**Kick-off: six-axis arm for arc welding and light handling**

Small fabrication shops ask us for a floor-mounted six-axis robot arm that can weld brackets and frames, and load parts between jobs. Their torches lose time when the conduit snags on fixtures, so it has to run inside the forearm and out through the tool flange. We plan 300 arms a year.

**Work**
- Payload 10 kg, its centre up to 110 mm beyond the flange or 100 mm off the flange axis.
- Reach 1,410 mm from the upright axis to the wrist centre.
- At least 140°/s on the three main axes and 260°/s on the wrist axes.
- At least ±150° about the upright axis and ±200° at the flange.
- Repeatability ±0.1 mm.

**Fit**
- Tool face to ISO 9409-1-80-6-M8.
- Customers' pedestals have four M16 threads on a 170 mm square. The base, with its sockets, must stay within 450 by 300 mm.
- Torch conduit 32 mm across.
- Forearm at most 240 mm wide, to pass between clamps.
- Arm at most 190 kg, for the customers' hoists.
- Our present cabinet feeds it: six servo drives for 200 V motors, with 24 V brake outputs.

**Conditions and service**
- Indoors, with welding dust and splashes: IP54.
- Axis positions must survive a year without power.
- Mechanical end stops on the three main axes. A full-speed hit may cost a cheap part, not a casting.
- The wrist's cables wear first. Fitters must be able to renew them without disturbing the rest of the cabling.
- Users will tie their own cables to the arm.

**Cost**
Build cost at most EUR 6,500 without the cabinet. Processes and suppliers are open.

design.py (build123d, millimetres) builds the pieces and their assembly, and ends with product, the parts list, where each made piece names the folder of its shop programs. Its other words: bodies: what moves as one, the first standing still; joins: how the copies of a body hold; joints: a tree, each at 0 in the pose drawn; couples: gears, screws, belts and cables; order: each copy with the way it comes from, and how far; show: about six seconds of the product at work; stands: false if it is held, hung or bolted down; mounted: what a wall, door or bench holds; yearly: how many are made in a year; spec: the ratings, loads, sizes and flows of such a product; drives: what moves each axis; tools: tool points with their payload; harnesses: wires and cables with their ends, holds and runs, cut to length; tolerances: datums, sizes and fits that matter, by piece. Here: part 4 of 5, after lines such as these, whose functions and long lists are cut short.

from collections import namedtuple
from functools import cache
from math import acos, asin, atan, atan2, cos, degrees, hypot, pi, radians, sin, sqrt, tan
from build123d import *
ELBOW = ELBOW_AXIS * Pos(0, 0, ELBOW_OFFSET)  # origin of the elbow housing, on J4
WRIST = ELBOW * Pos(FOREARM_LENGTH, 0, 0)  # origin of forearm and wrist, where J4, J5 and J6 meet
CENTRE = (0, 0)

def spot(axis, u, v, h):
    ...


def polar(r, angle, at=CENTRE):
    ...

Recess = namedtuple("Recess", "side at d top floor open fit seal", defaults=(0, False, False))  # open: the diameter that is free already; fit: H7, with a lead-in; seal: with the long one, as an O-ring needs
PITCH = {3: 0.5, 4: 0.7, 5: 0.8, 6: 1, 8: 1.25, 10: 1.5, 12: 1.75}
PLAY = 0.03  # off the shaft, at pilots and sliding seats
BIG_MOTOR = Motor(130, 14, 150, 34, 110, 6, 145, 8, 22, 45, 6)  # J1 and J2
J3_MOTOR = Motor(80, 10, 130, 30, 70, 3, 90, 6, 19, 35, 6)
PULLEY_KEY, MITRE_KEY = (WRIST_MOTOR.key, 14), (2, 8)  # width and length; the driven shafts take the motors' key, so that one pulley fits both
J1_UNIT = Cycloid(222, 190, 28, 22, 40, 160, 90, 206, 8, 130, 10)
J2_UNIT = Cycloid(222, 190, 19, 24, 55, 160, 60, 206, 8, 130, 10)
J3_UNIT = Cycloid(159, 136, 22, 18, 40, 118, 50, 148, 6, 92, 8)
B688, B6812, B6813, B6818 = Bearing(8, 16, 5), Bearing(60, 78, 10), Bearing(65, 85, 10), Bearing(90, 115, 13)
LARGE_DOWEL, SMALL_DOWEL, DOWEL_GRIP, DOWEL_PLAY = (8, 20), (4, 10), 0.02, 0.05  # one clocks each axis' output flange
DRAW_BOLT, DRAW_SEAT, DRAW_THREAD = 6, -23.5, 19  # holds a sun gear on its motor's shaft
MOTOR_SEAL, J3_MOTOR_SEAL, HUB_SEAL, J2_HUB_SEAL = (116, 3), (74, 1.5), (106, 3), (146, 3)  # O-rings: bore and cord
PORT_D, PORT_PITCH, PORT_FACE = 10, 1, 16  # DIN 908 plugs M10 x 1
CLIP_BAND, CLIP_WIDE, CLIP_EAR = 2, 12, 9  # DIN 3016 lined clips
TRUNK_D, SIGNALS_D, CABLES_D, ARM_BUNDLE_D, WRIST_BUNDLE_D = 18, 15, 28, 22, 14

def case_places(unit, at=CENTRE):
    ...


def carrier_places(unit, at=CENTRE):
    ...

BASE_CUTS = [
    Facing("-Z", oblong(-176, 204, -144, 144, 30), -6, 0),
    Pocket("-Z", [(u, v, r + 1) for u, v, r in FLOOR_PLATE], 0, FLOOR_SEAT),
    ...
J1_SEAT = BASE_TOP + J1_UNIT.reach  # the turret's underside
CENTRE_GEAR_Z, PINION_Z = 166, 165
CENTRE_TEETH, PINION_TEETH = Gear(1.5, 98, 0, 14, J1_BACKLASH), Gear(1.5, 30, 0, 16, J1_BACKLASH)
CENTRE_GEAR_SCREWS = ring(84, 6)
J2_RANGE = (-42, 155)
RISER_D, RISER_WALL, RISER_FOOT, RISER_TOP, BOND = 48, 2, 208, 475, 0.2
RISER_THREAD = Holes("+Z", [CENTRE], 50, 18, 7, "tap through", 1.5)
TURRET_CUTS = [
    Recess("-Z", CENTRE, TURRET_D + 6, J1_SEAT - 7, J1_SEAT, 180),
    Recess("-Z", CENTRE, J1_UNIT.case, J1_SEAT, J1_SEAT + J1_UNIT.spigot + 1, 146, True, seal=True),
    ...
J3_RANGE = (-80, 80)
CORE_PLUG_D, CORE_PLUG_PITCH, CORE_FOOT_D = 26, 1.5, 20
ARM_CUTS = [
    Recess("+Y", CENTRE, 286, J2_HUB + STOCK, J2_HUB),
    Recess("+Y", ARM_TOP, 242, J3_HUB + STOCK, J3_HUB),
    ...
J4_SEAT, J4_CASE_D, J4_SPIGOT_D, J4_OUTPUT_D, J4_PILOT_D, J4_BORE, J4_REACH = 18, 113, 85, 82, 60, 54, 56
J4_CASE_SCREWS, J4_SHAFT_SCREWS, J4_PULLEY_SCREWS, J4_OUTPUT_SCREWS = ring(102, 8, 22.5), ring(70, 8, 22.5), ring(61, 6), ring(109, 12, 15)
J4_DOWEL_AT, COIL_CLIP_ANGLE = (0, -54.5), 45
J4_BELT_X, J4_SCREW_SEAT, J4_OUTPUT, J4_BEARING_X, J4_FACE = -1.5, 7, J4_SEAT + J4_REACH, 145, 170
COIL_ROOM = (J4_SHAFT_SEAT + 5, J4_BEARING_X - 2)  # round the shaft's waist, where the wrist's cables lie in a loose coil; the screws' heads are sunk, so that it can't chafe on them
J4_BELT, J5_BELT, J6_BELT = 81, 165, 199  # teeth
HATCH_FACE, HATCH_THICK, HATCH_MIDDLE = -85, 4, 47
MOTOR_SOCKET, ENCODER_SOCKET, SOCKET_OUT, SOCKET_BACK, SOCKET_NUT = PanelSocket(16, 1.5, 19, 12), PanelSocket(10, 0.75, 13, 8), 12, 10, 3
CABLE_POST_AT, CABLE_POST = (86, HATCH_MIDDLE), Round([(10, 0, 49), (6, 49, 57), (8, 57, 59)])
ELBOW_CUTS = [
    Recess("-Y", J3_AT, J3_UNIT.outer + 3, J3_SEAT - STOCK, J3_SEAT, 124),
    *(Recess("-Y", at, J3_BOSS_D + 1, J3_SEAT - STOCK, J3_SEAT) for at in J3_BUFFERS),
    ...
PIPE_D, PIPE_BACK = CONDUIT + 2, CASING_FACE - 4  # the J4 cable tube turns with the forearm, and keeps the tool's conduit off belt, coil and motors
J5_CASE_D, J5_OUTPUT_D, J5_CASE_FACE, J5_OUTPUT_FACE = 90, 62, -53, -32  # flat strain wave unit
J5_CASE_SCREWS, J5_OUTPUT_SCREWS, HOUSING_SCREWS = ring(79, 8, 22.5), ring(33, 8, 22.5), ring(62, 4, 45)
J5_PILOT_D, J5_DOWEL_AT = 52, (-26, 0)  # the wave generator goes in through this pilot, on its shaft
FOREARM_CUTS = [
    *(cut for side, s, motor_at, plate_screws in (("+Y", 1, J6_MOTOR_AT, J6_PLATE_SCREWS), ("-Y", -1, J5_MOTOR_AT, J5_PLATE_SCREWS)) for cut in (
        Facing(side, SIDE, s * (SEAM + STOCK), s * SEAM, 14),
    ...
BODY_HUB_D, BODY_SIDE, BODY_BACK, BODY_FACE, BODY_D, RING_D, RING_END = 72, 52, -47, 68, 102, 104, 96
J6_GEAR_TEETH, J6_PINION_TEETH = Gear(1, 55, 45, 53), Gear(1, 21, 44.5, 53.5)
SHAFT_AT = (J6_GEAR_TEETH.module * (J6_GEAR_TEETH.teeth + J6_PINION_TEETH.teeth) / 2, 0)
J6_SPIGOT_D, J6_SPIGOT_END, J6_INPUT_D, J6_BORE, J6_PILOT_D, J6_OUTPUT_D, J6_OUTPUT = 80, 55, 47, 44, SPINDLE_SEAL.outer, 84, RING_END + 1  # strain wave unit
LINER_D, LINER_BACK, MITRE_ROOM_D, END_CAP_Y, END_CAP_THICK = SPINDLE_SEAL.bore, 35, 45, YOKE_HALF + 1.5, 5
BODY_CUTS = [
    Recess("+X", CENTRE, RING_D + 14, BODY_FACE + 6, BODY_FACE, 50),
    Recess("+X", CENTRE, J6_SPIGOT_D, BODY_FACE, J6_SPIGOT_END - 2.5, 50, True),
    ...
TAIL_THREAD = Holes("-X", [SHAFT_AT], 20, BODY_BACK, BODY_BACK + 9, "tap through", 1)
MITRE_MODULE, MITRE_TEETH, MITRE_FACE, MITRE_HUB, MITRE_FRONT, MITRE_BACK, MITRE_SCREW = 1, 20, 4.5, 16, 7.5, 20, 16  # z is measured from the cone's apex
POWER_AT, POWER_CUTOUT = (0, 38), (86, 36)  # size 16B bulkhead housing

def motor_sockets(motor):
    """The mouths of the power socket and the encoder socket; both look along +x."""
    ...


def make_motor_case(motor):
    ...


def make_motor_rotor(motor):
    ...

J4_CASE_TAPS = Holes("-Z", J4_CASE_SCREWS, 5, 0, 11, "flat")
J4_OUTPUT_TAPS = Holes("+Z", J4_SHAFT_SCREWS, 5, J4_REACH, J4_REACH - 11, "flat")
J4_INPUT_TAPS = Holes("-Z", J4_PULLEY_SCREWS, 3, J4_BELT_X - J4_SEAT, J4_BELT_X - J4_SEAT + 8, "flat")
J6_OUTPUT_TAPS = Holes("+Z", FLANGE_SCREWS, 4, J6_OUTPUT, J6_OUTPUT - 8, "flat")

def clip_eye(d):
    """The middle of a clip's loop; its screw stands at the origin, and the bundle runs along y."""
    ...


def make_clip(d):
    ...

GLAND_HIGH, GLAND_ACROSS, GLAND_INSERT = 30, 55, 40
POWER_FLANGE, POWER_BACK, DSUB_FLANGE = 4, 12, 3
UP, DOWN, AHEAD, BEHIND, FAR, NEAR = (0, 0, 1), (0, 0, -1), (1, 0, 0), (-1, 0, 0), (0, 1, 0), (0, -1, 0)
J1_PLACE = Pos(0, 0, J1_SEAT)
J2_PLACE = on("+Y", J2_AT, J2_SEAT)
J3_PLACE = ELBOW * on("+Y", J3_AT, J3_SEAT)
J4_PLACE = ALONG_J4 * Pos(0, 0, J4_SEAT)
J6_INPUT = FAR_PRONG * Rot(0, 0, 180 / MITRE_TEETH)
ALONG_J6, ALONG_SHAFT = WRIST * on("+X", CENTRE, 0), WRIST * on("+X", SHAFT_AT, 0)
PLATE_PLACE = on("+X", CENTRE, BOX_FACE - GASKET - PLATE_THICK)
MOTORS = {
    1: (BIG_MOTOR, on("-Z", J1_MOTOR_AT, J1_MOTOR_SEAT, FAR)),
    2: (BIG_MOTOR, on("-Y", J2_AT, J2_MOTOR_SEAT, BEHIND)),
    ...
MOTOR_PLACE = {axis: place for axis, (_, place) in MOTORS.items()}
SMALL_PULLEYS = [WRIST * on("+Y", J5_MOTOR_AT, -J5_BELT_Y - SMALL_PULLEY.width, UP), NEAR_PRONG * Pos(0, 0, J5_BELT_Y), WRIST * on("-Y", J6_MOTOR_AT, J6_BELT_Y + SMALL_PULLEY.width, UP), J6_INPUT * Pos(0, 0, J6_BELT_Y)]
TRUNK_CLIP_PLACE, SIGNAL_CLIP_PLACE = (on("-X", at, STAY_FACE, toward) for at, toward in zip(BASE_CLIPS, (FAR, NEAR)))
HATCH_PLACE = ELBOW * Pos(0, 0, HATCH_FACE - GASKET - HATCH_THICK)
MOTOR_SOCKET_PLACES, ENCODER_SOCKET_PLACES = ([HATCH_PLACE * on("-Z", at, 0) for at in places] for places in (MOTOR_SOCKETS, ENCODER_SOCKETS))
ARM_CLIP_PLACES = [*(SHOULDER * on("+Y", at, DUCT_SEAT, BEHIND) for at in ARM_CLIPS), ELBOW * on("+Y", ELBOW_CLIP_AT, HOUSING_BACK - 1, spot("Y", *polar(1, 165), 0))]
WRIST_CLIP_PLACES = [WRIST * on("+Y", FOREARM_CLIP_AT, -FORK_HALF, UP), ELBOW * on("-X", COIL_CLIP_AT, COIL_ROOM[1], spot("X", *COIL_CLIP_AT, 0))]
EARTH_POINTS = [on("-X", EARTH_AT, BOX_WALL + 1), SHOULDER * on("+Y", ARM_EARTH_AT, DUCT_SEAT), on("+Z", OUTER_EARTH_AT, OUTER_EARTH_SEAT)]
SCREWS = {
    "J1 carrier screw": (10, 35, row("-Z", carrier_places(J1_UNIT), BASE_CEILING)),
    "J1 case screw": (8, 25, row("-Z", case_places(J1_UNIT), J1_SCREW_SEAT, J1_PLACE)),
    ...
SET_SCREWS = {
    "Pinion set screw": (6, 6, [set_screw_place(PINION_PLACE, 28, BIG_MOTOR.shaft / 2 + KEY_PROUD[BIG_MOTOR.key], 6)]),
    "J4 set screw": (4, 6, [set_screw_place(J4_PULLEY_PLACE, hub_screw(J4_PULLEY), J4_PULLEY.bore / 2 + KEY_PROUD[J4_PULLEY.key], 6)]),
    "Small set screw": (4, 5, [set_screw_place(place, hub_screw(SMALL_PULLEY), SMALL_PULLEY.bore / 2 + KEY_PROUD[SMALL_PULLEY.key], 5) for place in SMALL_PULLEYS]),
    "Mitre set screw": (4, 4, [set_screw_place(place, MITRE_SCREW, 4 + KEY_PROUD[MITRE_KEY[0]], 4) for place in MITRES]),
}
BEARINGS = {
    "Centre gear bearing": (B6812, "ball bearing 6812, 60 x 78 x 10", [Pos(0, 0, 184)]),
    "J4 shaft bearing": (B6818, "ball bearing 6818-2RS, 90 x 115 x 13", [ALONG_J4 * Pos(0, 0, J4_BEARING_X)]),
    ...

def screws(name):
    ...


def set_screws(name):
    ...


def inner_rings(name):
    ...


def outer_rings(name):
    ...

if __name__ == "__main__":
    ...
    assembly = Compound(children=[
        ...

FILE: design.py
        SIGNAL_CLIP_PLACE * make_clip(SIGNALS_D),  # Signal clip-1
        *[place * make_clip(ARM_BUNDLE_D) for place in ARM_CLIP_PLACES],  # Arm clip
        *[place * make_clip(WRIST_BUNDLE_D) for place in WRIST_CLIP_PLACES],  # Forearm clip
        MOTOR_PLACE[1] * make_motor_case(MOTORS[1][0]),  # J1 motor-1
        MOTOR_PLACE[1] * make_motor_rotor(MOTORS[1][0]),  # J1 motor rotor-1
        MOTOR_PLACE[2] * make_motor_case(MOTORS[2][0]),  # J2 motor-1
        MOTOR_PLACE[2] * make_motor_rotor(MOTORS[2][0]),  # J2 motor rotor-1
        MOTOR_PLACE[3] * make_motor_case(MOTORS[3][0]),  # J3 motor-1

        MOTOR_PLACE[3] * make_motor_rotor(MOTORS[3][0]),  # J3 motor rotor-1
        MOTOR_PLACE[4] * make_motor_case(MOTORS[4][0]),  # J4 motor-1
        MOTOR_PLACE[4] * make_motor_rotor(MOTORS[4][0]),  # J4 motor rotor-1
        MOTOR_PLACE[5] * make_motor_case(MOTORS[5][0]),  # J5 motor-1
        MOTOR_PLACE[5] * make_motor_rotor(MOTORS[5][0]),  # J5 motor rotor-1
        MOTOR_PLACE[6] * make_motor_case(MOTORS[6][0]),  # J6 motor-1
        MOTOR_PLACE[6] * make_motor_rotor(MOTORS[6][0]),  # J6 motor rotor-1
        *inner_rings("Centre gear bearing"),  # Centre gear bearing inner
        *outer_rings("Centre gear bearing"),  # Centre gear bearing outer
        *inner_rings("J4 shaft bearing"),  # J4 shaft bearing inner
        *outer_rings("J4 shaft bearing"),  # J4 shaft bearing outer
        *inner_rings("J5 shaft bearing"),  # J5 shaft bearing inner
        *outer_rings("J5 shaft bearing"),  # J5 shaft bearing outer
        *inner_rings("J6 input bearing"),  # J6 input bearing inner
        *outer_rings("J6 input bearing"),  # J6 input bearing outer
        *inner_rings("Wrist support bearing"),  # Wrist support bearing inner
        *outer_rings("Wrist support bearing"),  # Wrist support bearing outer
        *inner_rings("Pinion front bearing"),  # Pinion front bearing inner
        *outer_rings("Pinion front bearing"),  # Pinion front bearing outer
        *inner_rings("Pinion rear bearing"),  # Pinion rear bearing inner
        *outer_rings("Pinion rear bearing"),  # Pinion rear bearing outer
        *screws("J1 carrier screw"),  # J1 carrier screw
        *screws("J1 case screw"),  # J1 case screw
        *screws("Centre gear screw"),  # Centre gear screw
        *screws("J1 motor screw"),  # J1 motor screw
        *screws("J2 carrier screw"),  # J2 carrier screw
        *screws("J2 case screw"),  # J2 case screw
        *screws("J2 motor screw"),  # J2 motor screw
        *screws("J3 carrier screw"),  # J3 carrier screw
        *screws("J3 case screw"),  # J3 case screw
        *screws("J3 motor screw"),  # J3 motor screw
        *screws("J4 case screw"),  # J4 case screw
        *screws("J4 shaft screw"),  # J4 shaft screw
        *screws("J4 output screw"),  # J4 output screw
        *screws("J4 motor screw"),  # J4 motor screw
        *screws("J4 plate screw"),  # J4 plate screw
        *screws("Lid screw"),  # Lid screw
        *screws("Hatch screw"),  # Hatch screw
        *screws("Post screw"),  # Post screw
        *screws("J5 case screw"),  # J5 case screw
        *screws("J5 output screw"),  # J5 output screw
        *screws("J5 housing screw"),  # J5 housing screw
        *screws("Trunnion screw"),  # Trunnion screw
        *screws("J5 motor screw"),  # J5 motor screw
        *screws("J6 motor screw"),  # J6 motor screw
        *screws("J5 plate screw"),  # J5 plate screw
        *screws("J6 plate screw"),  # J6 plate screw
        *screws("Draw bolt"),  # Draw bolt
        *screws("J4 pulley screw"),  # J4 pulley screw
        *screws("Generator screw"),  # Generator screw
        *screws("Stay screw"),  # Stay screw
        *screws("Guide screw"),  # Guide screw
        *screws("J5 cover screw"),  # J5 cover screw
        *screws("J6 cover screw"),  # J6 cover screw
        *screws("Ring screw"),  # Ring screw
        *screws("Flange screw"),  # Flange screw
        *screws("Floor screw"),  # Floor screw
        *screws("Duct screw"),  # Duct screw
        *screws("Clip screw"),  # Clip screw
        *screws("Connector plate screw"),  # Connector plate screw
        *screws("Socket screw"),  # Socket screw
        *screws("Door screw"),  # Door screw
        *screws("Earth screw"),  # Earth screw
        *screws("Holder screw"),  # Holder screw
        *screws("Board screw"),  # Board screw
        *set_screws("Pinion set screw"),  # Pinion set screw
        *set_screws("J4 set screw"),  # J4 set screw
        *set_screws("Small set screw"),  # Small set screw
        *set_screws("Mitre set screw"),  # Mitre set screw
    ])


# ================================================================ the product
YELLOW, BLACK, RED, GREEN = "#f0d43c paint", "#3a3a3d paint", "#dc3c3c paint", "#46c846 paint"
A356, BAR_ALLOY, SHAFT_STEEL, GEAR_STEEL = "aluminium A356", "aluminium 6061-T6", "alloy steel 42CrMo4", "case-hardening steel 16MnCr5"
# The A356 castings are ordered as A356-T6: the foundry solution treats, quenches and ages them, and they reach the mill in that state.
MADE = {
    "Base": ("cast iron", BLACK),
    "Turret": ("ductile iron", BLACK),
    "Lower arm": (A356, YELLOW),
    "Elbow housing": (A356, YELLOW),
    "Rear lid": (A356, RED),
    "Forearm": (A356, YELLOW),
    "J5 cover": (A356, YELLOW),
    "J6 cover": (A356, YELLOW),
    "Wrist body": (A356, GREEN),
    "J1 centre gear": (GEAR_STEEL, "steel"),
    "J1 pinion": (GEAR_STEEL, "steel"),
    "J1 cable tube": ("steel C45", "blackened steel"),
    "Cable riser": (BAR_ALLOY, BLACK),
    "Riser cap": (BAR_ALLOY, BLACK),
    "Stop pin": ("structural steel S355", "blackened steel"),
    "J2 stop pin": ("structural steel S355", "blackened steel"),
    "J4 output shaft": ("steel C45", YELLOW),
    "J4 cable tube": (BAR_ALLOY, "aluminium"),
    "J4 driven pulley": (BAR_ALLOY, "aluminium"),
    "J4 motor pulley": (BAR_ALLOY, "aluminium"),
    "Small pulley": (BAR_ALLOY, "aluminium"),
    "Lid bush": ("acetal (POM)", "black plastic"),
    "Conduit guide": (BAR_ALLOY, "black anodised aluminium"),
    "Wrist liner": ("steel C45", "blackened steel"),
    "J5 input housing": (BAR_ALLOY, "aluminium"),
    "J5 input shaft": (SHAFT_STEEL, "blackened steel"),
    "Wrist trunnion": ("steel C45", "blackened steel"),
    "J6 input shaft": (SHAFT_STEEL, "blackened steel"),
    "J6 pinion shaft": (GEAR_STEEL, "steel"),
    "Front spacer": ("steel C45", "blackened steel"),
    "Rear spacer": ("steel C45", "blackened steel"),
    "J6 input gear": (GEAR_STEEL, "steel"),
    "Tail cap": (BAR_ALLOY, RED),
    "Tool flange": (SHAFT_STEEL, YELLOW),
    "J4 motor plate": ("mild steel S235", YELLOW),
    "Wrist motor plate": ("mild steel S235", "zinc steel"),
    "Floor plate": ("mild steel S235", "zinc steel"),
    "Connector plate": ("mild steel S235", BLACK),
    "Battery door": ("steel DC01", BLACK),
    "Cable duct": ("steel DC01", YELLOW),
    "Dress bracket": ("steel DC01", "zinc steel"),
    "Trunk stay": ("steel DC01", "zinc steel"),
    "Plate gasket": ("rubber NBR", "black rubber"),
    "Door gasket": ("rubber NBR", "black rubber"),
    "Lid gasket": ("rubber NBR", "black rubber"),
    "Cover gasket": ("rubber NBR", "black rubber"),
    "Encoder board": ("FR4", "green plastic"),
    "Harness hatch": ("mild steel S235", "zinc steel"),
    "Hatch gasket": ("rubber NBR", "black rubber"),
    "Cable post": ("free-cutting steel 11SMnPb30", "zinc steel"),
    "Guide gasket": ("rubber NBR", "black rubber"),
}
J1_UNIT_RATIO, J2_RATIO, J3_RATIO, J4_UNIT_RATIO, J5_RATIO, J6_UNIT_RATIO = 32.54, 153, 105, 50, 100, 30
J1_REDUCER = "hollow cycloidal reducer size 50C, 32.54:1, with main bearings and seal"
J2_REDUCER = "cycloidal reducer size 80E, 153:1, with main bearings and seal"
J3_REDUCER = "cycloidal reducer size 42N, 105:1, with main bearings and seal"
J4_REDUCER = "large-bore strain wave reducer size 32, 50:1, with crossed roller bearing and seals"
J5_REDUCER = "flat strain wave reducer size 20, 100:1, with crossed roller bearing and seal"
J6_REDUCER = "large-bore strain wave reducer size 25, 30:1, with crossed roller bearing and seals"
MOTOR_RATINGS = {  # name, brake (N m), grams, finish
    1: ("2 kW, 6.4 N m, 130 flange", 12, 9000, BLACK),
    2: ("2 kW, 6.4 N m, 130 flange", 12, 9000, BLACK),
    3: ("1 kW, 3.2 N m, 80 flange", 3.8, 3900, YELLOW),
    4: ("400 W, 1.27 N m, 60 flange", 1.5, 1600, YELLOW),
    5: ("150 W, 0.48 N m, 40 flange", 0.48, 760, BLACK),
    6: ("100 W, 0.32 N m, 40 flange", 0.35, 640, BLACK),
}


def tapped(places, d, z0, z1):
    return [{"male": False, "d": d, "pitch": PITCH[d], "from": [*at, z0], "to": [*at, z1]} for at in places]


def taps(*rows):
    return [thread for holes in rows for thread in tapped(holes.places, holes.d, holes.top, holes.floor)]


def bought(name, grams, finish="steel", material="steel", **more):
    return {"bought": name, "grams": grams, "finish": finish, "material": material, **more}


def plug_thread(d, pitch):
    return [{"male": True, "d": d, "pitch": pitch, "from": [0, 0, 0], "to": [0, 0, -8]}]


def panel_thread(socket, male):
    return [{"male": male, "d": socket.thread, "pitch": socket.pitch, "from": [0, 0, 5 if male else SOCKET_NUT], "to": [0, 0, -2 if male else 0]}]


FACE_SEALS = {"Hub O-ring": HUB_SEAL, "J2 hub O-ring": J2_HUB_SEAL, "Motor O-ring": MOTOR_SEAL, "J3 motor O-ring": J3_MOTOR_SEAL}
OUTSIDE_SCREWS = ("J5 cover screw", "J6 cover screw", "J4 output screw", "J4 motor screw", "J4 plate screw", "J3 motor screw", "Flange screw")
pieces = {name: {"folder": name.lower().replace(" ", "_"), "material": material, "finish": finish} for name, (material, finish) in MADE.items()}
pieces["J3 dog"] = pieces["J2 dog"] = pieces["Stop pin"]
pieces["Tail cap"]["threads"] = [{"male": True, "d": TAIL_THREAD.d, "pitch": TAIL_THREAD.pitch, "from": [0, 0, 8], "to": [0, 0, 2]}]
pieces["Wrist body"]["threads"] = [{"male": False, "d": TAIL_THREAD.d, "pitch": TAIL_THREAD.pitch, "from": [TAIL_THREAD.top, *SHAFT_AT], "to": [TAIL_THREAD.floor, *SHAFT_AT]}]
pieces |= {name: {"bought": f"ISO4762 M{d}x{length}", "finish": "yellow zinc steel" if name in OUTSIDE_SCREWS else "blackened steel"} for name, (d, length, _) in SCREWS.items()}
pieces |= {name: {"bought": f"ISO4026 M{d}x{length}"} for name, (d, length, _) in SET_SCREWS.items()}
pieces |= {f"{name} {part}": {"bought": sold_as, "material": "steel", "finish": "steel"} for name, (_, sold_as, _) in BEARINGS.items() for part in ("inner", "outer")}
for axis, (rating, brake, grams, finish) in MOTOR_RATINGS.items():
    sold_as = f"AC servo motor 200 V, {rating}, 3000 rpm (6000 at most), with absolute encoder and 24 V brake {brake} N m"
    if axis <= 3:  # these shafts stand in their reducers' grease
        sold_as += ", and with an oil seal on the shaft"
    motor = MOTORS[axis][0]
    shaft_end = tapped([CENTRE] * (motor in (BIG_MOTOR, J3_MOTOR)), DRAW_BOLT, motor.reach, motor.reach - DRAW_THREAD)
    pieces |= {f"J{axis} motor": bought(sold_as, 0.75 * grams, finish), f"J{axis} motor rotor": bought(sold_as, 0.25 * grams, threads=shaft_end)}
pieces |= {
    "J1 reducer case": bought(J1_REDUCER, 5600, "blackened steel"),
    "J1 reducer carrier": bought(J1_REDUCER, 7800, threads=tapped(carrier_places(J1_UNIT), 10, -J1_UNIT.reach, 23 - J1_UNIT.reach)),
    "J1 reducer input": bought(J1_REDUCER, 1200, threads=tapped(CENTRE_GEAR_SCREWS, 5, CENTRE_GEAR_Z - J1_SEAT, CENTRE_GEAR_Z - J1_SEAT - 11)),
    "J2 reducer case": bought(J2_REDUCER, 5200, "blackened steel", threads=tapped(case_places(J2_UNIT), 8, 0, -J2_UNIT.flange)),
    "J2 reducer carrier": bought(J2_REDUCER, 7600),
    "J2 reducer input": bought(J2_REDUCER, 300),
    "J3 reducer case": bought(J3_REDUCER, 2300, YELLOW, threads=tapped(case_places(J3_UNIT), 6, 0, -J3_UNIT.flange)),
    "J3 reducer carrier": bought(J3_REDUCER, 3700),
    "J3 reducer input": bought(J3_REDUCER, 300),
    "J4 reducer case": bought(J4_REDUCER, 1200, threads=taps(J4_CASE_TAPS)),
    "J4 flexspline": bought(J4_REDUCER, 600, threads=taps(J4_OUTPUT_TAPS)),
    "J4 wave generator": bought(J4_REDUCER, 600, threads=taps(J4_INPUT_TAPS)),
    "J5 reducer case": bought(J5_REDUCER, 340, RED, threads=tapped(J5_CASE_SCREWS, 4, -J5_CASE_FACE, -J5_CASE_FACE - 11)),
    "J5 flexspline": bought(J5_REDUCER, 130, threads=tapped(J5_OUTPUT_SCREWS, 5, -J5_OUTPUT_FACE, 7 - J5_OUTPUT_FACE)),
    "J5 wave generator": bought(J5_REDUCER, 50),
    "J6 reducer case": bought(J6_REDUCER, 850, RED),
    "J6 flexspline": bought(J6_REDUCER, 350, threads=taps(J6_OUTPUT_TAPS)),
    "J6 wave generator": bought(J6_REDUCER, 180),
    "Mitre gear": bought("ground spiral mitre gear, module 1, 20 teeth, bore 8 with keyway 2, one of a matched pair", 15, threads=[{"male": False, "d": 4, "pitch": PITCH[4], "from": [MITRE_HUB / 2, 0, MITRE_SCREW], "to": [3.4, 0, MITRE_SCREW]}]),
    "J4 belt": bought(f"timing belt HTD {5 * J4_BELT}-5M-12, 5 mm pitch", 20, "black rubber", "rubber CR"),
    "J5 belt": bought(f"timing belt HTD {3 * J5_BELT}-3M-9, 3 mm pitch", 12, "black rubber", "rubber CR"),
    "J6 belt": bought(f"timing belt HTD {3 * J6_BELT}-3M-9, 3 mm pitch", 14, "black rubber", "rubber CR"),
    "Reducer O-ring": {"bought": "ORING 185x3", "material": "rubber NBR"},
    "J3 O-ring": {"bought": "ORING 131x3", "material": "rubber NBR"},
    **{name: {"bought": f"ORING {bore}x{cord}", "material": "rubber NBR"} for name, (bore, cord) in FACE_SEALS.items()},
    "Spindle lip seal": bought("radial shaft seal 43 x 53 x 4", 4, "black rubber", "rubber NBR"),
    "J1 lip seal": bought("radial shaft seal 45 x 58 x 7", 12, "black rubber", "rubber NBR"),
    "J6 lip seal": bought("radial shaft seal 8 x 14 x 4", 1, "black rubber", "rubber FKM"),
    "End cap": bought("rubber-coated sealing cap 45 x 5", 9, "black rubber", "rubber NBR"),
    "Large dowel": bought("hardened diamond locating pin {} x {}".format(*LARGE_DOWEL), 6.5),
    "Small dowel": bought("hardened diamond locating pin {} x {}".format(*SMALL_DOWEL), 0.8),
    **{name: bought(f"parallel key DIN 6885 A {wide} x {wide} x {length}", round(0.0075 * wide**2 * length, 1)) for name, (wide, length) in (("Pulley key", PULLEY_KEY), ("Mitre key", MITRE_KEY))},
    "Mitre shim": bought("hardened shim ring 8 x 10.5, from a set of 0.1 to 1.2 in steps of 0.05", 0.2),
    "Generator washer": bought("large washer ISO 7093 M4, 4.3 x 12 x 1", 0.8),
    "Locknut washer": bought("hardened thick washer 5.3 x 10 x 2", 0.9),
    "Earth screw": pieces["Earth screw"] | {"finish": "zinc steel"},  # class 8.8
    "Earth washer": {"bought": "ISO7089 M5", "finish": "zinc steel"},
    "Earth lock washer": bought("conical spring lock washer DIN 6796 M5, 5.3 x 11 x 1.2", 0.7, "zinc steel"),
    "Locknut": {"bought": "ISO7040 M5"},
    "Standoff": {"bought": "STANDOFF M3x10"},  # self-clinching; the heads that hold them in the plate are left off
    "Stop buffer": bought("polyurethane buffer sleeve 20 x 32 x 30, 95 Shore A", 18, "black rubber", "TPU"),
    "J3 buffer": bought("polyurethane buffer sleeve 20 x 32 x 30, 80 Shore A", 18, "#8a3c10 rubber", "TPU"),
    "Conduit grommet": bought("membrane grommet for a 40 mm hole", 6, "black rubber", "rubber EPDM"),
    "Grease plug": bought("screw plug DIN 908 M10 x 1 with bonded seal", 7, "zinc steel", threads=plug_thread(PORT_D, PORT_PITCH)),
    "J6 grease plug": bought("screw plug M5 with bonded seal", 2, "zinc steel", threads=plug_thread(5, PITCH[5])),
    "Core plug": bought("screw plug DIN 908 M26 x 1.5", 50, YELLOW, threads=plug_thread(CORE_PLUG_D, CORE_PLUG_PITCH)),
    "Trunk gland": bought(f"cable gland M50 x 1.5, with a slit insert {GLAND_INSERT} across, 13 holes, IP65", 190, "nickel", "brass", threads=plug_thread(RISER_THREAD.d, RISER_THREAD.pitch)),
    "Wrist power socket": bought("screened panel socket M12 power, 5 + PE, 630 V 8 A, rear mounting M16 x 1.5, with seal, IP67", 22, "nickel", "brass", threads=panel_thread(MOTOR_SOCKET, True)),
    "Wrist signal socket": bought("screened panel socket M8, 6 poles, rear mounting M10 x 0.75, with seal, IP67", 9, "nickel", "brass", threads=panel_thread(ENCODER_SOCKET, True)),
    "Power socket nut": bought("panel nut M16 x 1.5", 3, "nickel", "brass", threads=panel_thread(MOTOR_SOCKET, False)),
    "Signal socket nut": bought("panel nut M10 x 0.75", 2, "nickel", "brass", threads=panel_thread(ENCODER_SOCKET, False)),
    **{name: bought(f"lined clamp DIN 3016, {d} x {CLIP_WIDE}", round(3 + 0.45 * d), "zinc steel") for name, d in (("Trunk clip", TRUNK_D), ("Signal clip", SIGNALS_D), ("Riser clip", RISER_D), ("Arm clip", ARM_BUNDLE_D), ("Forearm clip", WRIST_BUNDLE_D))},
    "Power socket": bought("heavy-duty modular bulkhead socket size 16B, 400 V: 9 contacts 40 A, 24 contacts 10 A and a leading earth, with seal", 260, "grey paint", "aluminium"),
    "Signal plug": bought("sealed panel plug D-sub 25 with solder pins, IP67", 16, "nickel"),
    "Jack screw": bought("D-sub jack screw M3 x 8", 1, "nickel", "brass", threads=plug_thread(3, PITCH[3])),
    "Cell holder": bought("holder for one AA cell, with leads", 7, "black plastic", "PP"),
    "Backup cell": bought("primary lithium cell ER14505, 3.6 V 2.6 Ah, for the encoders", 18, "#6a4ca0 plastic"),
}


def every(*names):
    """All copies of these screws."""
    return [f"{name}-{k + 1}" for name in names for k in range(len((SCREWS | SET_SCREWS)[name][2]))]


def some(name, *numbers):
    return [f"{name}-{k}" for k in numbers]


def one(*names):
    return [f"{name}-1" for name in names]


def rings(part, *names):
    return [f"{name} {part}-{k + 1}" for name in names for k in range(len(BEARINGS[name][2]))]


HATCH_SOCKETS = some("Wrist power socket", 1, 2) + some("Wrist signal socket", 1, 2)
HATCH_NUTS = some("Power socket nut", 1, 2) + some("Signal socket nut", 1, 2)
bodies = {
    "base": one("Base", "J1 reducer carrier"),
    "turret": one("Turret", "J1 reducer case", "J1 lip seal", "J1 motor", "J2 reducer case", "J2 motor", "Cable riser", "Riser cap", "Riser clip", "Trunk gland") + some("Reducer O-ring", 1, 2) + some("Motor O-ring", 1, 2)
    + rings("outer", "Centre gear bearing") + every("J1 case screw", "J1 motor screw", "J2 case screw", "J2 motor screw") + some("J2 stop pin", 1, 2) + some("Stop buffer", 2, 3) + some("Grease plug", 1, 2, 3, 4) + ["Clip screw-2"],
    "J1 centre gear": one("J1 centre gear", "J1 reducer input") + every("Centre gear screw") + rings("inner", "Centre gear bearing"),
    "J1 rotor": one("J1 motor rotor", "J1 pinion", "Pinion set screw"),
    "J2 rotor": one("J2 motor rotor", "J2 reducer input", "Draw bolt"),
    "lower arm": one("Lower arm", "J2 reducer carrier", "J3 reducer carrier", "Cable duct", "Dress bracket") + every("J2 carrier screw", "J3 carrier screw", "Duct screw") + some("Large dowel", 2, 3)
    + one("J2 dog", "J3 dog", "J2 hub O-ring") + ["Hub O-ring-2", "Earth screw-2", "Earth washer-2", "Earth lock washer-2"] + some("Core plug", 1, 2) + some("Arm clip", 1, 2) + some("Clip screw", 3, 4),
    "elbow": one("Elbow housing", "J3 reducer case", "J3 O-ring", "J3 motor O-ring", "J3 motor", "J4 reducer case", "J4 motor", "J4 motor plate", "J4 belt", "Rear lid", "Lid gasket", "Lid bush", "Conduit grommet") + rings("outer", "J4 shaft bearing")
    + one("Harness hatch", "Hatch gasket", "Cable post") + HATCH_SOCKETS + HATCH_NUTS + every("Hatch screw", "Post screw")
    + every("J3 case screw", "J3 motor screw", "J4 case screw", "J4 motor screw", "J4 plate screw", "Lid screw") + some("Stop pin", 2, 3) + some("J3 buffer", 1, 2) + some("Grease plug", 5, 6) + ["Arm clip-3", "Clip screw-5"],
    "J3 rotor": one("J3 motor rotor", "J3 reducer input") + ["Draw bolt-2"],
    "J4 input": one("J4 wave generator", "J4 driven pulley") + every("J4 pulley screw"),
    "J4 rotor": one("J4 motor rotor", "J4 motor pulley", "J4 set screw"),
    "forearm": one("Forearm", "J4 flexspline", "J4 output shaft", "J4 cable tube", "Small dowel", "Conduit guide", "Guide gasket", "J5 cover", "J6 cover", "J5 motor", "J6 motor", "J5 reducer case", "J5 input housing", "Forearm clip", "J5 belt", "J6 belt")
    + some("Cover gasket", 1, 2) + some("Wrist motor plate", 1, 2) + some("Clip screw", 6, 7) + ["Forearm clip-2", "Conduit grommet-2"] + rings("outer", "J5 shaft bearing", "Wrist support bearing") + rings("inner", "J4 shaft bearing")
    + every("J4 shaft screw", "J4 output screw", "J5 case screw", "J5 housing screw", "J5 motor screw", "J6 motor screw", "J5 plate screw", "J6 plate screw", "Guide screw", "J5 cover screw", "J6 cover screw"),
    "J5 input": one("J5 input shaft", "J5 wave generator", "Generator washer", "Generator screw", "Pulley key") + ["Small pulley-2", "Small set screw-2"] + rings("inner", "J5 shaft bearing"),
    "J5 rotor": one("J5 motor rotor", "Small pulley", "Small set screw"),
    "J6 rotor": ["J6 motor rotor-1", "Small pulley-3", "Small set screw-3"],
    "J6 input": one("J6 input shaft", "Mitre gear", "Mitre set screw", "Mitre key", "Mitre shim") + ["Small pulley-4", "Small set screw-4", "Pulley key-2"] + rings("inner", "J6 input bearing"),
    "wrist": one("Wrist body", "J5 flexspline", "Wrist trunnion", "Wrist liner", "End cap", "Tail cap", "J6 reducer case", "J6 lip seal") + every("J5 output screw", "Trunnion screw", "Ring screw") + some("J6 grease plug", 1, 2) + ["Small dowel-2"]
    + rings("outer", "J6 input bearing", "Pinion front bearing", "Pinion rear bearing") + rings("inner", "Wrist support bearing"),
    "J6 pinion": one("J6 pinion shaft", "Front spacer", "Rear spacer", "Locknut washer", "Locknut") + ["Mitre gear-2", "Mitre set screw-2", "Mitre key-2", "Mitre shim-2"] + rings("inner", "Pinion front bearing", "Pinion rear bearing"),
    "J6 generator": one("J6 wave generator", "J6 input gear"),
    "flange": one("Tool flange", "J6 flexspline", "Spindle lip seal") + every("Flange screw") + ["Small dowel-3"],
}

PRESSED_RINGS = {  # the other ring of each is a sliding fit; the pinion's bearings are clamped endwise instead
    "Centre gear bearing": ("inner", "J1 centre gear"),
    "J4 shaft bearing": ("inner", "J4 output shaft"),
    "J5 shaft bearing": ("outer", "J5 input housing"),
    "J6 input bearing": ("outer", "Wrist trunnion"),
    "Wrist support bearing": ("inner", "Wrist trunnion"),
}
STOP_PINS = one("Stop pin") + some("J2 stop pin", 1, 2) + some("Stop pin", 2, 3)
joins = [
    *([copy, f"{seat}-1", "press"] for name, (part, seat) in PRESSED_RINGS.items() for copy in rings(part, name)),
    *([pin, seat, "press"] for pin, seat in zip(STOP_PINS, one("Base", "Turret", "Turret", "Elbow housing", "Elbow housing"))),
    *([buffer, pin, "press"] for pin, buffer in zip(STOP_PINS, some("Stop buffer", 1, 2, 3) + some("J3 buffer", 1, 2))),
    *([pin, "Lower arm-1", "press"] for pin in one("J2 dog", "J3 dog") + some("Large dowel", 2, 3)),
    *([f"Small dowel-{k + 1}", f"{seat}-1", "press"] for k, seat in enumerate(("J4 output shaft", "Wrist body", "J6 flexspline"))),
    *([standoff, "Connector plate-1", "press"] for standoff in some("Standoff", 1, 2, 3, 4)),
    ["Centre gear bearing outer-1", "Turret-1", "glue"],  # retaining compound, which sets after the reducer has lined the ring up
    ["Large dowel-1", "Base-1", "press"],
    ["J1 cable tube-1", "Base-1", "press"],
    ["Cable riser-1", "Turret-1", "glue"],
    ["Riser cap-1", "Cable riser-1", "glue"],
    ["Riser clip-1", "Cable riser-1", "clamp"],
    ["J4 cable tube-1", "J4 output shaft-1", "glue"],
    ["J1 lip seal-1", "Turret-1", "press"],
    ["J6 lip seal-1", "Wrist trunnion-1", "press"],
    ["Spindle lip seal-1", "J6 flexspline-1", "press"],
    ["End cap-1", "Wrist body-1", "press"],
    ["J6 input gear-1", "J6 wave generator-1", "press"],
    ["Lid bush-1", "Rear lid-1", "snap"],
    ["Conduit grommet-1", "Lid bush-1", "press"],
    ["Conduit grommet-2", "Conduit guide-1", "press"],
    ["Wrist liner-1", "Wrist body-1", "press"],
    ["Backup cell-1", "Cell holder-1", "snap"],
]


def hinge(name, carrier, moves, place, axis, limits=None):
    return {"name": name, "type": "hinge", "on": carrier, "moves": moves, "at": list(place.position), "axis": axis} | ({"range": limits} if limits else {})


# The ranges are the controller's, which also keeps the forearm off base and floor.
# J1 to J3 meet their buffers about 2 degrees further on; J4 to J6 have no hard stops.
joints = [
    hinge("J1", "base", "turret", J1_PLACE, UP, (-170, 170)),
    hinge("J2", "turret", "lower arm", J2_PLACE, FAR, J2_RANGE),
    hinge("J3", "lower arm", "elbow", J3_PLACE, FAR, J3_RANGE),
    hinge("J4", "elbow", "forearm", J4_PLACE, AHEAD, (-150, 150)),
    hinge("J5", "forearm", "wrist", WRIST, FAR, (-130, 105)),
    hinge("J6", "wrist", "flange", ALONG_J6 * Pos(0, 0, J6_OUTPUT), AHEAD, (-220, 220)),
    hinge("J1 centre gear", "turret", "J1 centre gear", Pos(0, 0, CENTRE_GEAR_Z), UP),
    hinge("J1 rotor", "turret", "J1 rotor", MOTOR_PLACE[1], UP),
    hinge("J2 rotor", "turret", "J2 rotor", MOTOR_PLACE[2], FAR),
    hinge("J3 rotor", "elbow", "J3 rotor", MOTOR_PLACE[3], FAR),
    hinge("J4 input", "elbow", "J4 input", ELBOW, AHEAD),
    hinge("J4 rotor", "elbow", "J4 rotor", MOTOR_PLACE[4], AHEAD),
    hinge("J5 input", "forearm", "J5 input", SMALL_PULLEYS[1], FAR),
    hinge("J5 rotor", "forearm", "J5 rotor", MOTOR_PLACE[5], FAR),
    hinge("J6 generator", "wrist", "J6 generator", ALONG_J6 * Pos(0, 0, BODY_FACE), AHEAD),
    hinge("J6 pinion", "wrist", "J6 pinion", ALONG_SHAFT, AHEAD),
    hinge("J6 input", "wrist", "J6 input", SMALL_PULLEYS[3], FAR),  # its belt comes from the forearm, so the J6 motor follows J5
    hinge("J6 rotor", "forearm", "J6 rotor", MOTOR_PLACE[6], FAR),
]
couples = [
    {"follows": "J1 centre gear", "drive": "J1", "ratio": -J1_UNIT_RATIO, "between": one("J1 reducer input", "J1 reducer carrier"), "unit": True},
    {"follows": "J1 rotor", "drive": "J1 centre gear", "ratio": -CENTRE_TEETH.teeth / PINION_TEETH.teeth, "between": one("J1 pinion", "J1 centre gear")},
    {"follows": "J2 rotor", "drive": "J2", "ratio": J2_RATIO, "between": one("J2 reducer input", "J2 reducer carrier"), "unit": True},
    {"follows": "J3 rotor", "drive": "J3", "ratio": -J3_RATIO, "between": one("J3 reducer input", "J3 reducer carrier"), "unit": True},
    {"follows": "J4 input", "drive": "J4", "ratio": -J4_UNIT_RATIO, "between": one("J4 wave generator", "J4 flexspline"), "unit": True},
    {"follows": "J4 rotor", "drive": "J4 input", "between": one("J4 motor pulley", "J4 driven pulley"), "belt": "J4 belt-1"},
    {"follows": "J5 input", "drive": "J5", "ratio": -J5_RATIO, "between": one("J5 wave generator", "J5 flexspline"), "unit": True},
    {"follows": "J5 rotor", "drive": "J5 input", "between": some("Small pulley", 1, 2), "belt": "J5 belt-1"},
    {"follows": "J6 generator", "drive": "J6", "ratio": -J6_UNIT_RATIO, "between": one("J6 wave generator", "J6 flexspline"), "unit": True},
    {"follows": "J6 pinion", "drive": "J6 generator", "ratio": -J6_GEAR_TEETH.teeth / J6_PINION_TEETH.teeth, "between": one("J6 pinion shaft", "J6 input gear")},
    {"follows": "J6 input", "drive": "J6 pinion", "ratio": -1, "between": some("Mitre gear", 1, 2)},
    {"follows": "J6 rotor", "drive": "J6 input", "between": some("Small pulley", 3, 4), "belt": "J6 belt-1"},
]
# rated and peak torque (N m) and speed (degrees a second): the lesser of the motor through its gearing, and what the gearing bears, to which the drive is limited
# The wrist takes load moments of 22 N m on J4 and J5, and 9.8 N m on J6: 10 kg with its centre 110 beyond the flange, or 100 off its axis.
AXIS_RATINGS = {1: (490, 1200, 259), 2: (780, 1900, 160), 3: (265, 780, 296), 4: (60, 110, 294), 5: (28, 57, 294), 6: (14, 25, 427)}
drives = [{"joint": f"J{k}", "by": one(f"J{k} motor", f"J{k} motor rotor"), "rated": rated, "peak": peak, "speed": speed, "brake": True} for k, (rated, peak, speed) in AXIS_RATINGS.items()]
drives[5]["with"] = "J5"

HOUSINGS = {"Base": BASE_CUTS, "Turret": TURRET_CUTS, "Lower arm": ARM_CUTS, "Elbow housing": ELBOW_CUTS, "Forearm": FOREARM_CUTS, "Wrist body": BODY_CUTS}
# Bores that set a gear mesh, or carry one shaft, are placed closely to their reducer's seat: a point on that face and one in its bore, the zone, and the bores' sides and diameters
CLOSE_BORES = {
    "Turret": ([[J1_UNIT.case_circle / 2, 0, J1_SEAT], [J1_UNIT.case / 2, 0, J1_SEAT + 10]], 0.06, [("+Z", BIG_MOTOR.pilot), ("-Z", B6812.outer + PLAY)]),
    "Elbow housing": ([[J4_SEAT, 50, 0], [J4_SEAT - 5, J4_SPIGOT_D / 2, 0]], 0.05, [("+X", B6818.outer)]),
    "Forearm": ([[0, J5_CASE_FACE, 34], [0, J5_CASE_FACE - 4, J5_PILOT_D / 2]], 0.05, [("+Y", B6813.outer)]),
    "Wrist body": ([[0, J5_OUTPUT_FACE, 26], [J5_OUTPUT_D / 2, J5_OUTPUT_FACE - 1, 0]], 0.04, [("+Y", MITRE_ROOM_D), ("+X", J6_SPIGOT_D), ("+X", B688.outer), ("-X", B688.outer)]),
}
tolerances = {}
for name, cuts in HOUSINGS.items():
    datums, zone, close = CLOSE_BORES.get(name, (None, None, ()))
    features = [
        {"at": list(spot(cut.side, *cut.at, (cut.top + cut.floor) / 2)), "d": cut.d, "size": "JS7" if cut.d % 1 else "H7", "ra": 1.6} | ({"position": zone} if (cut.side, cut.d) in close else {})
        for cut in cuts if isinstance(cut, Recess) and cut.fit
    ]
    tolerances[name] = {"general": "ISO 2768-mK", "features": features} | ({"datums": datums} if datums else {})


def put(copies, side=None, travel=60, **more):
    return {"put": [copies] if isinstance(copies, str) else copies, **({"from": side, "travel": travel} if side else {}), **more}


def fit_bearing(name, side, travel=40, copy=1):
    return put([f"{name} inner-{copy}", f"{name} outer-{copy}"], side, travel)


def group(name, *steps):
    return {"group": name, "steps": list(steps)}


def motor_unit(axis):
    return one(f"J{axis} motor", f"J{axis} motor rotor")


def cycloid_unit(axis, o_ring, side, *more):
    return group(f"J{axis} reducer", put(one(f"J{axis} reducer case", f"J{axis} reducer carrier", *more)), put(o_ring, side, 40))


def earth_point(k, side, travel=60):
    return [put(f"Earth {part}-{k}", side, travel) for part in ("washer", "lock washer", "screw")]


def sun_drive(axis):
    return group(f"J{axis} drive", put(motor_unit(axis)), put(f"J{axis} reducer input-1", NEAR), put(f"Draw bolt-{axis - 1}", NEAR))


KEY_SIDE = list(J6_INPUT.x_axis.direction)
# The timing belts are endless: each is slipped on with its slots slack, and then tensioned
# The floor plate, and the wrist body's joints to its reducers and the trunnion, take liquid gasket
order = [
    group("turret",
          put("Turret-1"), put("J1 lip seal-1", DOWN, 90),
          group("J1 gearing", cycloid_unit(1, "Reducer O-ring-1", UP, "J1 reducer input"), put("@J1 reducer"), put("J1 centre gear-1", UP), put(every("Centre gear screw"), UP), fit_bearing("Centre gear bearing", UP)),
          put("@J1 gearing", DOWN, 100), put(every("J1 case screw"), DOWN, 70), put(some("Grease plug", 1, 2), UP, 280), put(some("Grease plug", 3, 4), FAR, 140),
          put("Motor O-ring-1", UP, 280), put("Motor O-ring-2", FAR, 140),
          put(some("J2 stop pin", 1, 2), NEAR, 100), put(some("Stop buffer", 2, 3), NEAR, 90)),
    put("Base-1"), put("Stop pin-1", UP, 90), put("Stop buffer-1", UP), put(["Hub O-ring-1", "Large dowel-1"], UP, 140),
    *earth_point(1, BEHIND), *earth_point(3, UP, 150),
    put("@turret", UP, 140), put(every("J1 carrier screw"), DOWN, 120), put("J1 cable tube-1", DOWN, 220),
    group("floor plate", put("Floor plate-1"), put("Trunk stay-1", UP), put(every("Stay screw"), UP, 70)), put("@floor plate", DOWN, 80), put(every("Floor screw"), DOWN),
    group("J1 drive", put(motor_unit(1)), put("J1 pinion-1", DOWN), put("Pinion set screw-1", FAR, 80)),
    put("@J1 drive", UP, 320), put(every("J1 motor screw"), UP, 280),
    group("riser", put("Cable riser-1"), put("Riser clip-1", UP, 110), put("Riser cap-1", UP), put("Trunk gland-1", UP)), put("@riser", path=[[0, 0, 43], [0, 160, 0]]), put("Clip screw-2", FAR, 170),
    group("lower arm",
          put("Lower arm-1"), put(some("Core plug", 1, 2), NEAR), put(one("J2 dog", "J3 dog") + some("Large dowel", 2, 3), FAR, 80), put(["J2 hub O-ring-1", "Hub O-ring-2"], FAR), *earth_point(2, FAR),
          cycloid_unit(2, "Reducer O-ring-2", FAR), put("@J2 reducer", FAR), put(every("J2 carrier screw"), FAR, 130),
          cycloid_unit(3, "J3 O-ring-1", FAR), put("@J3 reducer", FAR, 100), put(every("J3 carrier screw"), FAR, 130)),
    put("@lower arm", NEAR, 140), put(every("J2 case screw"), FAR, 200), sun_drive(2), put("@J2 drive", FAR, 220), put(every("J2 motor screw"), FAR, 220),
    group("elbow",
          put("Elbow housing-1"), put(some("Stop pin", 2, 3), NEAR, 110), put(some("J3 buffer", 1, 2), NEAR, 100), put(some("Grease plug", 5, 6), FAR, 170), put("J3 motor O-ring-1", FAR, 170)),
    put("@elbow", FAR, 320), put(every("J3 case screw"), FAR, 260), sun_drive(3), put("@J3 drive", FAR, 280), put(every("J3 motor screw"), FAR, 220),
    group("J4 drive", put(motor_unit(4)), put("J4 motor plate-1", BEHIND), put(every("J4 motor screw"), AHEAD, 150), put("J4 motor pulley-1", BEHIND), put("J4 set screw-1", DOWN)),
    put("@J4 drive", path=[[36, 0, 0], [0, 160, 0]]), put(every("J4 plate screw"), AHEAD, 200),
    put("Trunk clip-1", BEHIND, 200), put("Signal clip-1", BEHIND, 200), put(some("Clip screw", 1, 8), BEHIND, 200), put(some("Arm clip", 1, 2, 3), FAR, 310), put(some("Clip screw", 3, 4, 5), FAR, 310),
    group("J4 shaft",
          put("J4 output shaft-1"), fit_bearing("J4 shaft bearing", BEHIND, 100), put("Small dowel-1", AHEAD), put("J4 cable tube-1", AHEAD, 260),
          put("Forearm clip-2", path=[[-10, 0, 0], [0, 60, 60]]), put("Clip screw-7", path=[[-30, 0, 0], [0, 60, 60]])),
    group("J4 gearing", put(one("J4 reducer case", "J4 flexspline", "J4 wave generator")), put("@J4 shaft", AHEAD, 160), put(every("J4 shaft screw"), AHEAD, 430)),
    put("@J4 gearing", AHEAD, 250), put(every("J4 case screw"), BEHIND, 120), put("J4 driven pulley-1", BEHIND, 120), put(every("J4 pulley screw"), BEHIND, 120), put("J4 belt-1", in_place="wound"),
    group("hatch", put("Harness hatch-1"), put("Cable post-1", UP), put("Post screw-1", DOWN), put("Hatch gasket-1", UP, 80), put(HATCH_SOCKETS, UP, 90), put(HATCH_NUTS, DOWN)),
    put("@hatch", path=[[0, 0, -70], [0, 130, 0]]), put(every("Hatch screw"), path=[[0, 0, -30], [0, 160, 0]]),
    group("wrist",
          put("Wrist body-1"), put("Small dowel-2", NEAR), put(one("J5 reducer case", "J5 flexspline"), NEAR), put(every("J5 output screw"), FAR, 100), put("End cap-1", FAR),
          put("Wrist liner-1", AHEAD, 150), put("Mitre gear-2", FAR), put("Rear spacer-1", BEHIND, 70),
          group("pinion", put("J6 pinion shaft-1"), fit_bearing("Pinion front bearing", BEHIND, 100), put("Front spacer-1", BEHIND, 100), put("Mitre key-2", FAR)),
          put("@pinion", AHEAD, 150), put("Mitre shim-2", BEHIND), fit_bearing("Pinion rear bearing", BEHIND), put("Locknut washer-1", BEHIND), put("Locknut-1", BEHIND), put("Mitre set screw-2", FAR), put("Tail cap-1", BEHIND),
          group("J6 gearing", put(one("J6 reducer case", "J6 flexspline", "J6 wave generator")), put("J6 input gear-1", BEHIND), put("Small dowel-3", AHEAD)),
          put("@J6 gearing", AHEAD, 70), put(every("Ring screw"), AHEAD), put("Spindle lip seal-1", AHEAD), put("Tool flange-1", AHEAD), put(every("Flange screw"), AHEAD), put(some("J6 grease plug", 1, 2), DOWN)),
    group("J5 input",
          put("J5 input housing-1"), fit_bearing("J5 shaft bearing", FAR), fit_bearing("J5 shaft bearing", NEAR, copy=2), put("J5 input shaft-1", FAR), put("Pulley key-1", UP), put("Small pulley-2", NEAR), put("Small set screw-2", UP),
          put("J5 wave generator-1", FAR), put("Generator washer-1", FAR), put("Generator screw-1", FAR)),
    group("J6 input",
          put("Wrist trunnion-1"), fit_bearing("Wrist support bearing", NEAR), put("J6 lip seal-1", FAR), fit_bearing("J6 input bearing", NEAR), fit_bearing("J6 input bearing", FAR, copy=2),
          group("mitre shaft", put("J6 input shaft-1"), put("Mitre shim-1", NEAR), put("Mitre key-1", KEY_SIDE), put("Mitre gear-1", NEAR), put("Mitre set screw-1", KEY_SIDE)), put("@mitre shaft", NEAR),
          put("Pulley key-2", KEY_SIDE), put("Small pulley-4", FAR), put("Small set screw-4", KEY_SIDE)),
    *(group(f"J{axis} drive", put(motor_unit(axis)), put(f"Wrist motor plate-{axis - 4}", out), put(every(f"J{axis} motor screw"), back, 130), put(f"Small pulley-{k}", out), put(f"Small set screw-{k}", UP)) for axis, k, out, back in ((5, 1, NEAR, FAR), (6, 3, FAR, NEAR))),
    group("forearm",
          put("Forearm-1"), put("Guide gasket-1", AHEAD, 240), put("Conduit guide-1", AHEAD, 240), put(every("Guide screw"), AHEAD, 240), put("Conduit grommet-2", AHEAD, 240),
          put("@wrist", AHEAD, 190), put("@J5 input", NEAR), put(every("J5 case screw", "J5 housing screw"), NEAR), put("@J6 input", FAR), put(every("Trunnion screw"), FAR),
          put("@J5 drive", NEAR, 160), put(every("J5 plate screw"), NEAR), put("@J6 drive", FAR, 160), put(every("J6 plate screw"), FAR), put("J5 belt-1", in_place="wound"), put("J6 belt-1", in_place="wound")),
    put("@forearm", AHEAD, 340), *(put(f"J4 output screw-{k + 1}", path=[[25, 0, 0], [0, u, v], [620, 0, 0]]) for k, (u, v) in enumerate(J4_OUTPUT_SCREWS)),
    put("Forearm clip-1", path=[[0, 8, 0], [84, 0, 0], [0, -170, 0]]), put("Clip screw-6", path=[[0, 12, 0], [84, 0, 0], [0, -170, 0]]),
    group("connector plate",
          put("Connector plate-1"), put(some("Standoff", 1, 2, 3, 4), BEHIND), put("Signal plug-1", BEHIND), put(some("Jack screw", 1, 2), BEHIND), put("Encoder board-1", AHEAD), put(every("Board screw"), AHEAD),
          put("Power socket-1", BEHIND), put(every("Socket screw"), BEHIND), put("Plate gasket-1", AHEAD)),
    put("@connector plate", BEHIND), put(every("Connector plate screw"), BEHIND),
    group("battery", put("Battery door-1"), put("Cell holder-1", AHEAD), put(every("Holder screw"), AHEAD), put("Backup cell-1", AHEAD), put("Door gasket-1", AHEAD)), put("@battery", BEHIND), put(every("Door screw"), BEHIND),
    put(one("Cable duct", "Dress bracket"), FAR, 310), put(every("Duct screw"), FAR, 310),
    put("Lid gasket-1", BEHIND, 290), group("lid", put("Rear lid-1"), put("Lid bush-1", BEHIND)), put("@lid", BEHIND, 290), put(every("Lid screw"), BEHIND, 300), put("Conduit grommet-1", BEHIND, 290),
    put("Cover gasket-1", NEAR, 150), put("J5 cover-1", NEAR, 150), put(every("J5 cover screw"), NEAR, 150),
    put("Cover gasket-2", FAR, 150), put("J6 cover-1", FAR, 150), put(every("J6 cover screw"), FAR, 150),
]

# ================================================================ wiring
# The servo drives, their fused supply and the two-channel stop circuit stand in a cabinet, whose two cables plug into the base.
#   Rail           Source                                   Current                          Way
#   3 x 200 V      one servo drive for each axis            10, 10, 5.6, 2.6, 1.6, 0.9 A,    power socket (J1 to J3 on 40 A contacts, J4 to J6 on 10 A), one screened cable to each motor
#                                                           three times that at peak
#   24 V brakes    each drive's brake output, behind the    0.8, 0.8, 0.4, 0.3, 0.25, 0.25 A power socket (10 A contacts), a pair in each motor's cable
#                  stop contactors
#   5 V encoders   one supply, limited to 1 A               6 x 0.08 A                       D-sub, encoder board, one screened cable to each motor; its drain wire is earthed by the board
#   3.6 V backup   lithium cell behind the battery door     6 x 0.03 mA                      encoder board, one core of these cables
#   earth          the cabinet's earth bar                                                   the socket's leading contact, and a splice to the base's earth screw, each motor and the lower arm
#   screens        each drive's screen clamp                                                 a contact of the power socket, the trunk's braid, each motor cable's screen, and the motor's frame
# Every live core lies in a screen. The motor cables' jackets end inside the riser, where a crimp ring joins their screens to a tinned copper braid with a drain wire.
# In that braid the cores hang loose, twisted by motor, and take J1's twist. The encoder cables run beside it, in a clip of their own.
# Each round plug clamps its screen in its metal shell, which is bonded to its earth contact; the wrist motors' plugs have a seventh pin for it.
MOTOR_WIRING = {  # cable diameter, phase wire and amps, brake wire and amps, power plug, encoder plug
    1: (10, "AWG14", 10, "AWG22", 0.8, "M17 6", "M12 8"),
    2: (10, "AWG14", 10, "AWG22", 0.8, "M17 6", "M12 8"),
    3: (8, "AWG18", 5.6, "AWG24", 0.4, "M17 6", "M12 8"),
    4: (6.5, "AWG22", 2.6, "AWG22", 0.3, "M12 power 6", "M8 6"),
    5: (6.5, "AWG22", 1.6, "AWG22", 0.25, "Micro-Fit 2x4", "JST PH 6"),
    6: (6.5, "AWG22", 0.9, "AWG22", 0.25, "Micro-Fit 2x4", "JST PH 6"),
}
WRIST_CABLE_D, WRIST_CORE, ENCODER_CABLE_D = 6, "AWG24", 5
PLUG_EXITS = {1: {"exit": AHEAD, "row": UP}, 2: {"exit": UP, "row": FAR}, 3: {"exit": UP, "row": FAR}, 4: {"exit": BEHIND}}  # of the angled plugs
ENCODER_CORES = [("+5V", "red", 0.08), ("GND", "black", 0.08), ("ENC{}_A", "blue", 0.01), ("ENC{}_B", "white", 0.01), ("VBAT", "orange", 0.001), ("SHIELD", "grey", 0)]


def spot_on(place, *at):
    return [round(v, 2) for v in (place * Pos(*at)).position]


def clip_hold(copy, place, d, **more):
    return {"by": copy, "at": spot_on(place, *clip_eye(d)), "along": list(place.y_axis.direction), **more}


def sleeved(*via):
    return {"via": list(via), "cover": "sleeve"}


def socket_module(at, count, rows, pitch, amps, mm2):
    """Spring-clamp contacts at the back of the power socket."""
    back = PLATE_PLACE * Pos(POWER_AT[0] + at, POWER_AT[1], POWER_BACK)
    pins = {str(k + 1): spot_on(back, pitch * (k // rows - (count / rows - 1) / 2), pitch * (k % rows - (rows - 1) / 2), 0) for k in range(count)}
    return {"on": "Power socket-1", "by": "spring", "at": spot_on(back, 0, 0, 0), "out": AHEAD, "pins": pins, "amps": amps, "mm2": mm2}


def motor_cable(d, start, end, cores):
    return {"kind": f"6x{cores[0][3].split()[1]} screened robot cable 600 V", "d": d, "from": start, "to": end, "cores": cores}


def encoder_cable(axis, start, end):
    cores = [[net.format(axis), str(pin), str(pin), colour, load] for pin, (net, colour, load) in enumerate(ENCODER_CORES, 1)]
    return {"kind": "6x0.14 screened twisted pair robot cable", "d": ENCODER_CABLE_D, "from": start, "to": end, "cores": cores}


ends = {
    "heavy": socket_module(-14, 9, 3, 9, 40, 6),
    "light": socket_module(18, 24, 6, 5, 10, 2.5),
    "socket earth": socket_module(-35, 1, 1, 0, 40, 6),
    "socket screen": socket_module(35, 1, 1, 0, 40, 6),
    "base earth": {"on": "Earth screw-1", "by": "ring M5", "at": spot_on(EARTH_POINTS[0], 0, 0, 0), "out": DOWN, "row": BEHIND},
    "arm earth": {"on": "Earth screw-2", "by": "ring M5", "at": spot_on(EARTH_POINTS[1], 0, 0, 0), "out": UP, "row": FAR},
    "star": {"by": "splice", "at": [-112, -30, 34], "along": AHEAD},
    "strip": {"by": "strip", "at": [0, -4, RISER_TOP - 30], "along": UP, "body": "turret"},
}
SCREEN_RING = str(6 * len(MOTORS) + 1)
wires = [["PE", "star.1", f"{end} earth.1", f"{gauge} flex green-yellow", 0] for end, gauge in (("socket", "AWG12"), ("base", "AWG14"), ("arm", "AWG18"))]
wires.append(["SCREEN", "socket screen.1", f"strip.{SCREEN_RING}", "AWG14 flex white", 0])
cables, wrist_ends, wrist_cables = [], {}, []
for axis, (d, size, amps, brake_size, brake_amps, *plugs) in MOTOR_WIRING.items():
    (motor, place), in_wrist, marked = MOTORS[axis], axis > 4, {"keyed": f"sleeve marked J{axis}"}
    for kind, plug, mouth in zip(("motor", "encoder"), plugs, motor_sockets(motor)):
        end = {"on": f"J{axis} motor-1", "by": plug, "at": spot_on(place, *mouth), "out": list(place.x_axis.direction), "row": list(place.y_axis.direction), "fitted_in_place": kind == "motor" or in_wrist}
        (wrist_ends if in_wrist else ends)[f"{kind}{axis}"] = end | marked | PLUG_EXITS.get(axis, {})
    ends[f"board{axis}"] = {"board": "Encoder board-1", "ref": f"J{axis}", "fitted_in_place": True} | marked
    module, first = ("heavy", 3 * axis - 2) if axis < 4 else ("light", 3 * axis - 11)
    leads = [(f"J{axis}_{net}", f"{module}.{first + k}", size, colour, amps) for k, (net, colour) in enumerate(zip("UVW", ("brown", "black", "grey")))] + [("PE", "star.1", size, "green-yellow", 0)]
    leads += [(f"J{axis}_BRAKE{pole}", f"light.{11 + 2 * axis + k}", brake_size, colour, brake_amps) for k, (pole, colour) in enumerate(zip("+-", ("red", "blue")))]
    wires += [[net, source, f"strip.{6 * axis - 6 + pin}", f"{gauge} flex {colour}", load] for pin, (net, source, gauge, colour, load) in enumerate(leads, 1)]
    cores = [[net, str(6 * axis - 6 + pin), str(pin), f"{colour} {gauge}", load] for pin, (net, _, gauge, colour, load) in enumerate(leads, 1)]
    cables += [motor_cable(d, "strip", f"motor{axis}", [*cores, ["SCREEN>PE", SCREEN_RING, "4", "white AWG22", 0]]), encoder_cable(axis, f"board{axis}", f"encoder{axis}")]
    if in_wrist:
        for kind, socket, plug, places in (("motor", "power", "M12 power 6", MOTOR_SOCKET_PLACES), ("encoder", "signal", "M8 6", ENCODER_SOCKET_PLACES)):
            copy, seat = f"Wrist {socket} socket-{axis - 4}", places[axis - 5]
            ends[f"{kind}{axis}"] = {"on": copy, "by": plug, "at": spot_on(seat, 0, 0, SOCKET_OUT), "out": DOWN, "exit": BEHIND, "row": FAR} | marked
            wrist_ends[f"{socket}{axis}"] = {"on": copy, "by": "lead", "at": spot_on(seat, 0, 0, -HATCH_THICK - SOCKET_BACK), "out": UP, "row": FAR, "pitch": 1}
        cores = [[net, str(pin), str(pin), f"{colour} {WRIST_CORE}", load] for pin, (net, _, _, colour, load) in enumerate([*leads, ("SCREEN", None, None, "white", 0)], 1)]
        wrist_cables += [motor_cable(WRIST_CABLE_D, f"power{axis}", f"motor{axis}", cores), encoder_cable(axis, f"signal{axis}", f"encoder{axis}")]

# The wrist's cables wind and unwind round the J4 shaft, and so are bent, not twisted: over J4's range the coil's radius goes from 34 to 51.
COIL_R, COIL_PITCH, COIL_END = 41, 17.5, 2 * 360 + COIL_CLIP_ANGLE
POST_WAIST_D, *POST_WAIST = CABLE_POST.outside[1]
COIL_START = CABLE_POST_AT[0] + (POST_WAIST_D + WRIST_BUNDLE_D) / 2 + 1
COIL = [spot_on(ELBOW, COIL_START + COIL_PITCH * angle / 360, *polar(COIL_R, angle)) for angle in range(45, COIL_END, 45)]
harnesses = [
    {
        # A wear part of its own. It is clipped to the J4 shaft and wound on the bench, and goes into the barrel with its four sockets tucked into the waist.
        # These are then drawn out through the hatch's window and screwed into the hatch.
        "name": "Wrist",
        "after": "Forearm clip-2",
        "ends": wrist_ends,
        "holds": {
            "post": {"tie": "Cable post-1", "at": spot_on(HATCH_PLACE, COIL_START, HATCH_MIDDLE, HATCH_THICK + sum(POST_WAIST) / 2), "along": UP, "after": "Power socket nut-1"},
            "shaft": clip_hold("Forearm clip-2", WRIST_CLIP_PLACES[1], WRIST_BUNDLE_D, after="Clip screw-7"),
            "tube": {"tie": "J4 cable tube-1", "at": spot_on(ELBOW, 215, *polar((PIPE_D + WRIST_BUNDLE_D) / 2, 165)), "along": AHEAD},
            "forearm": clip_hold("Forearm clip-1", WRIST_CLIP_PLACES[0], WRIST_BUNDLE_D, after="Clip screw-6"),
        },
        "runs": [
            *([f"{socket}{axis}", 48, "post"] for socket in ("power", "signal") for axis in (5, 6)),
            ["post", 592, *COIL, "shaft", 165, spot_on(ELBOW, COIL_ROOM[1] - 2, *J4_SHAFT_SCREWS[2]), spot_on(ELBOW, J4_FACE + 6, *J4_SHAFT_SCREWS[3]), "tube"],
            sleeved("tube", 134, "forearm"),
            ["forearm", 175, [560, -5, 1132], "motor5"],
            ["forearm", 170, [560, -5, 1132], "encoder5"],
            ["forearm", 68, "motor6"],
            ["forearm", 81, "encoder6"],
        ],
        "wires": [],
        "cables": wrist_cables,
    },
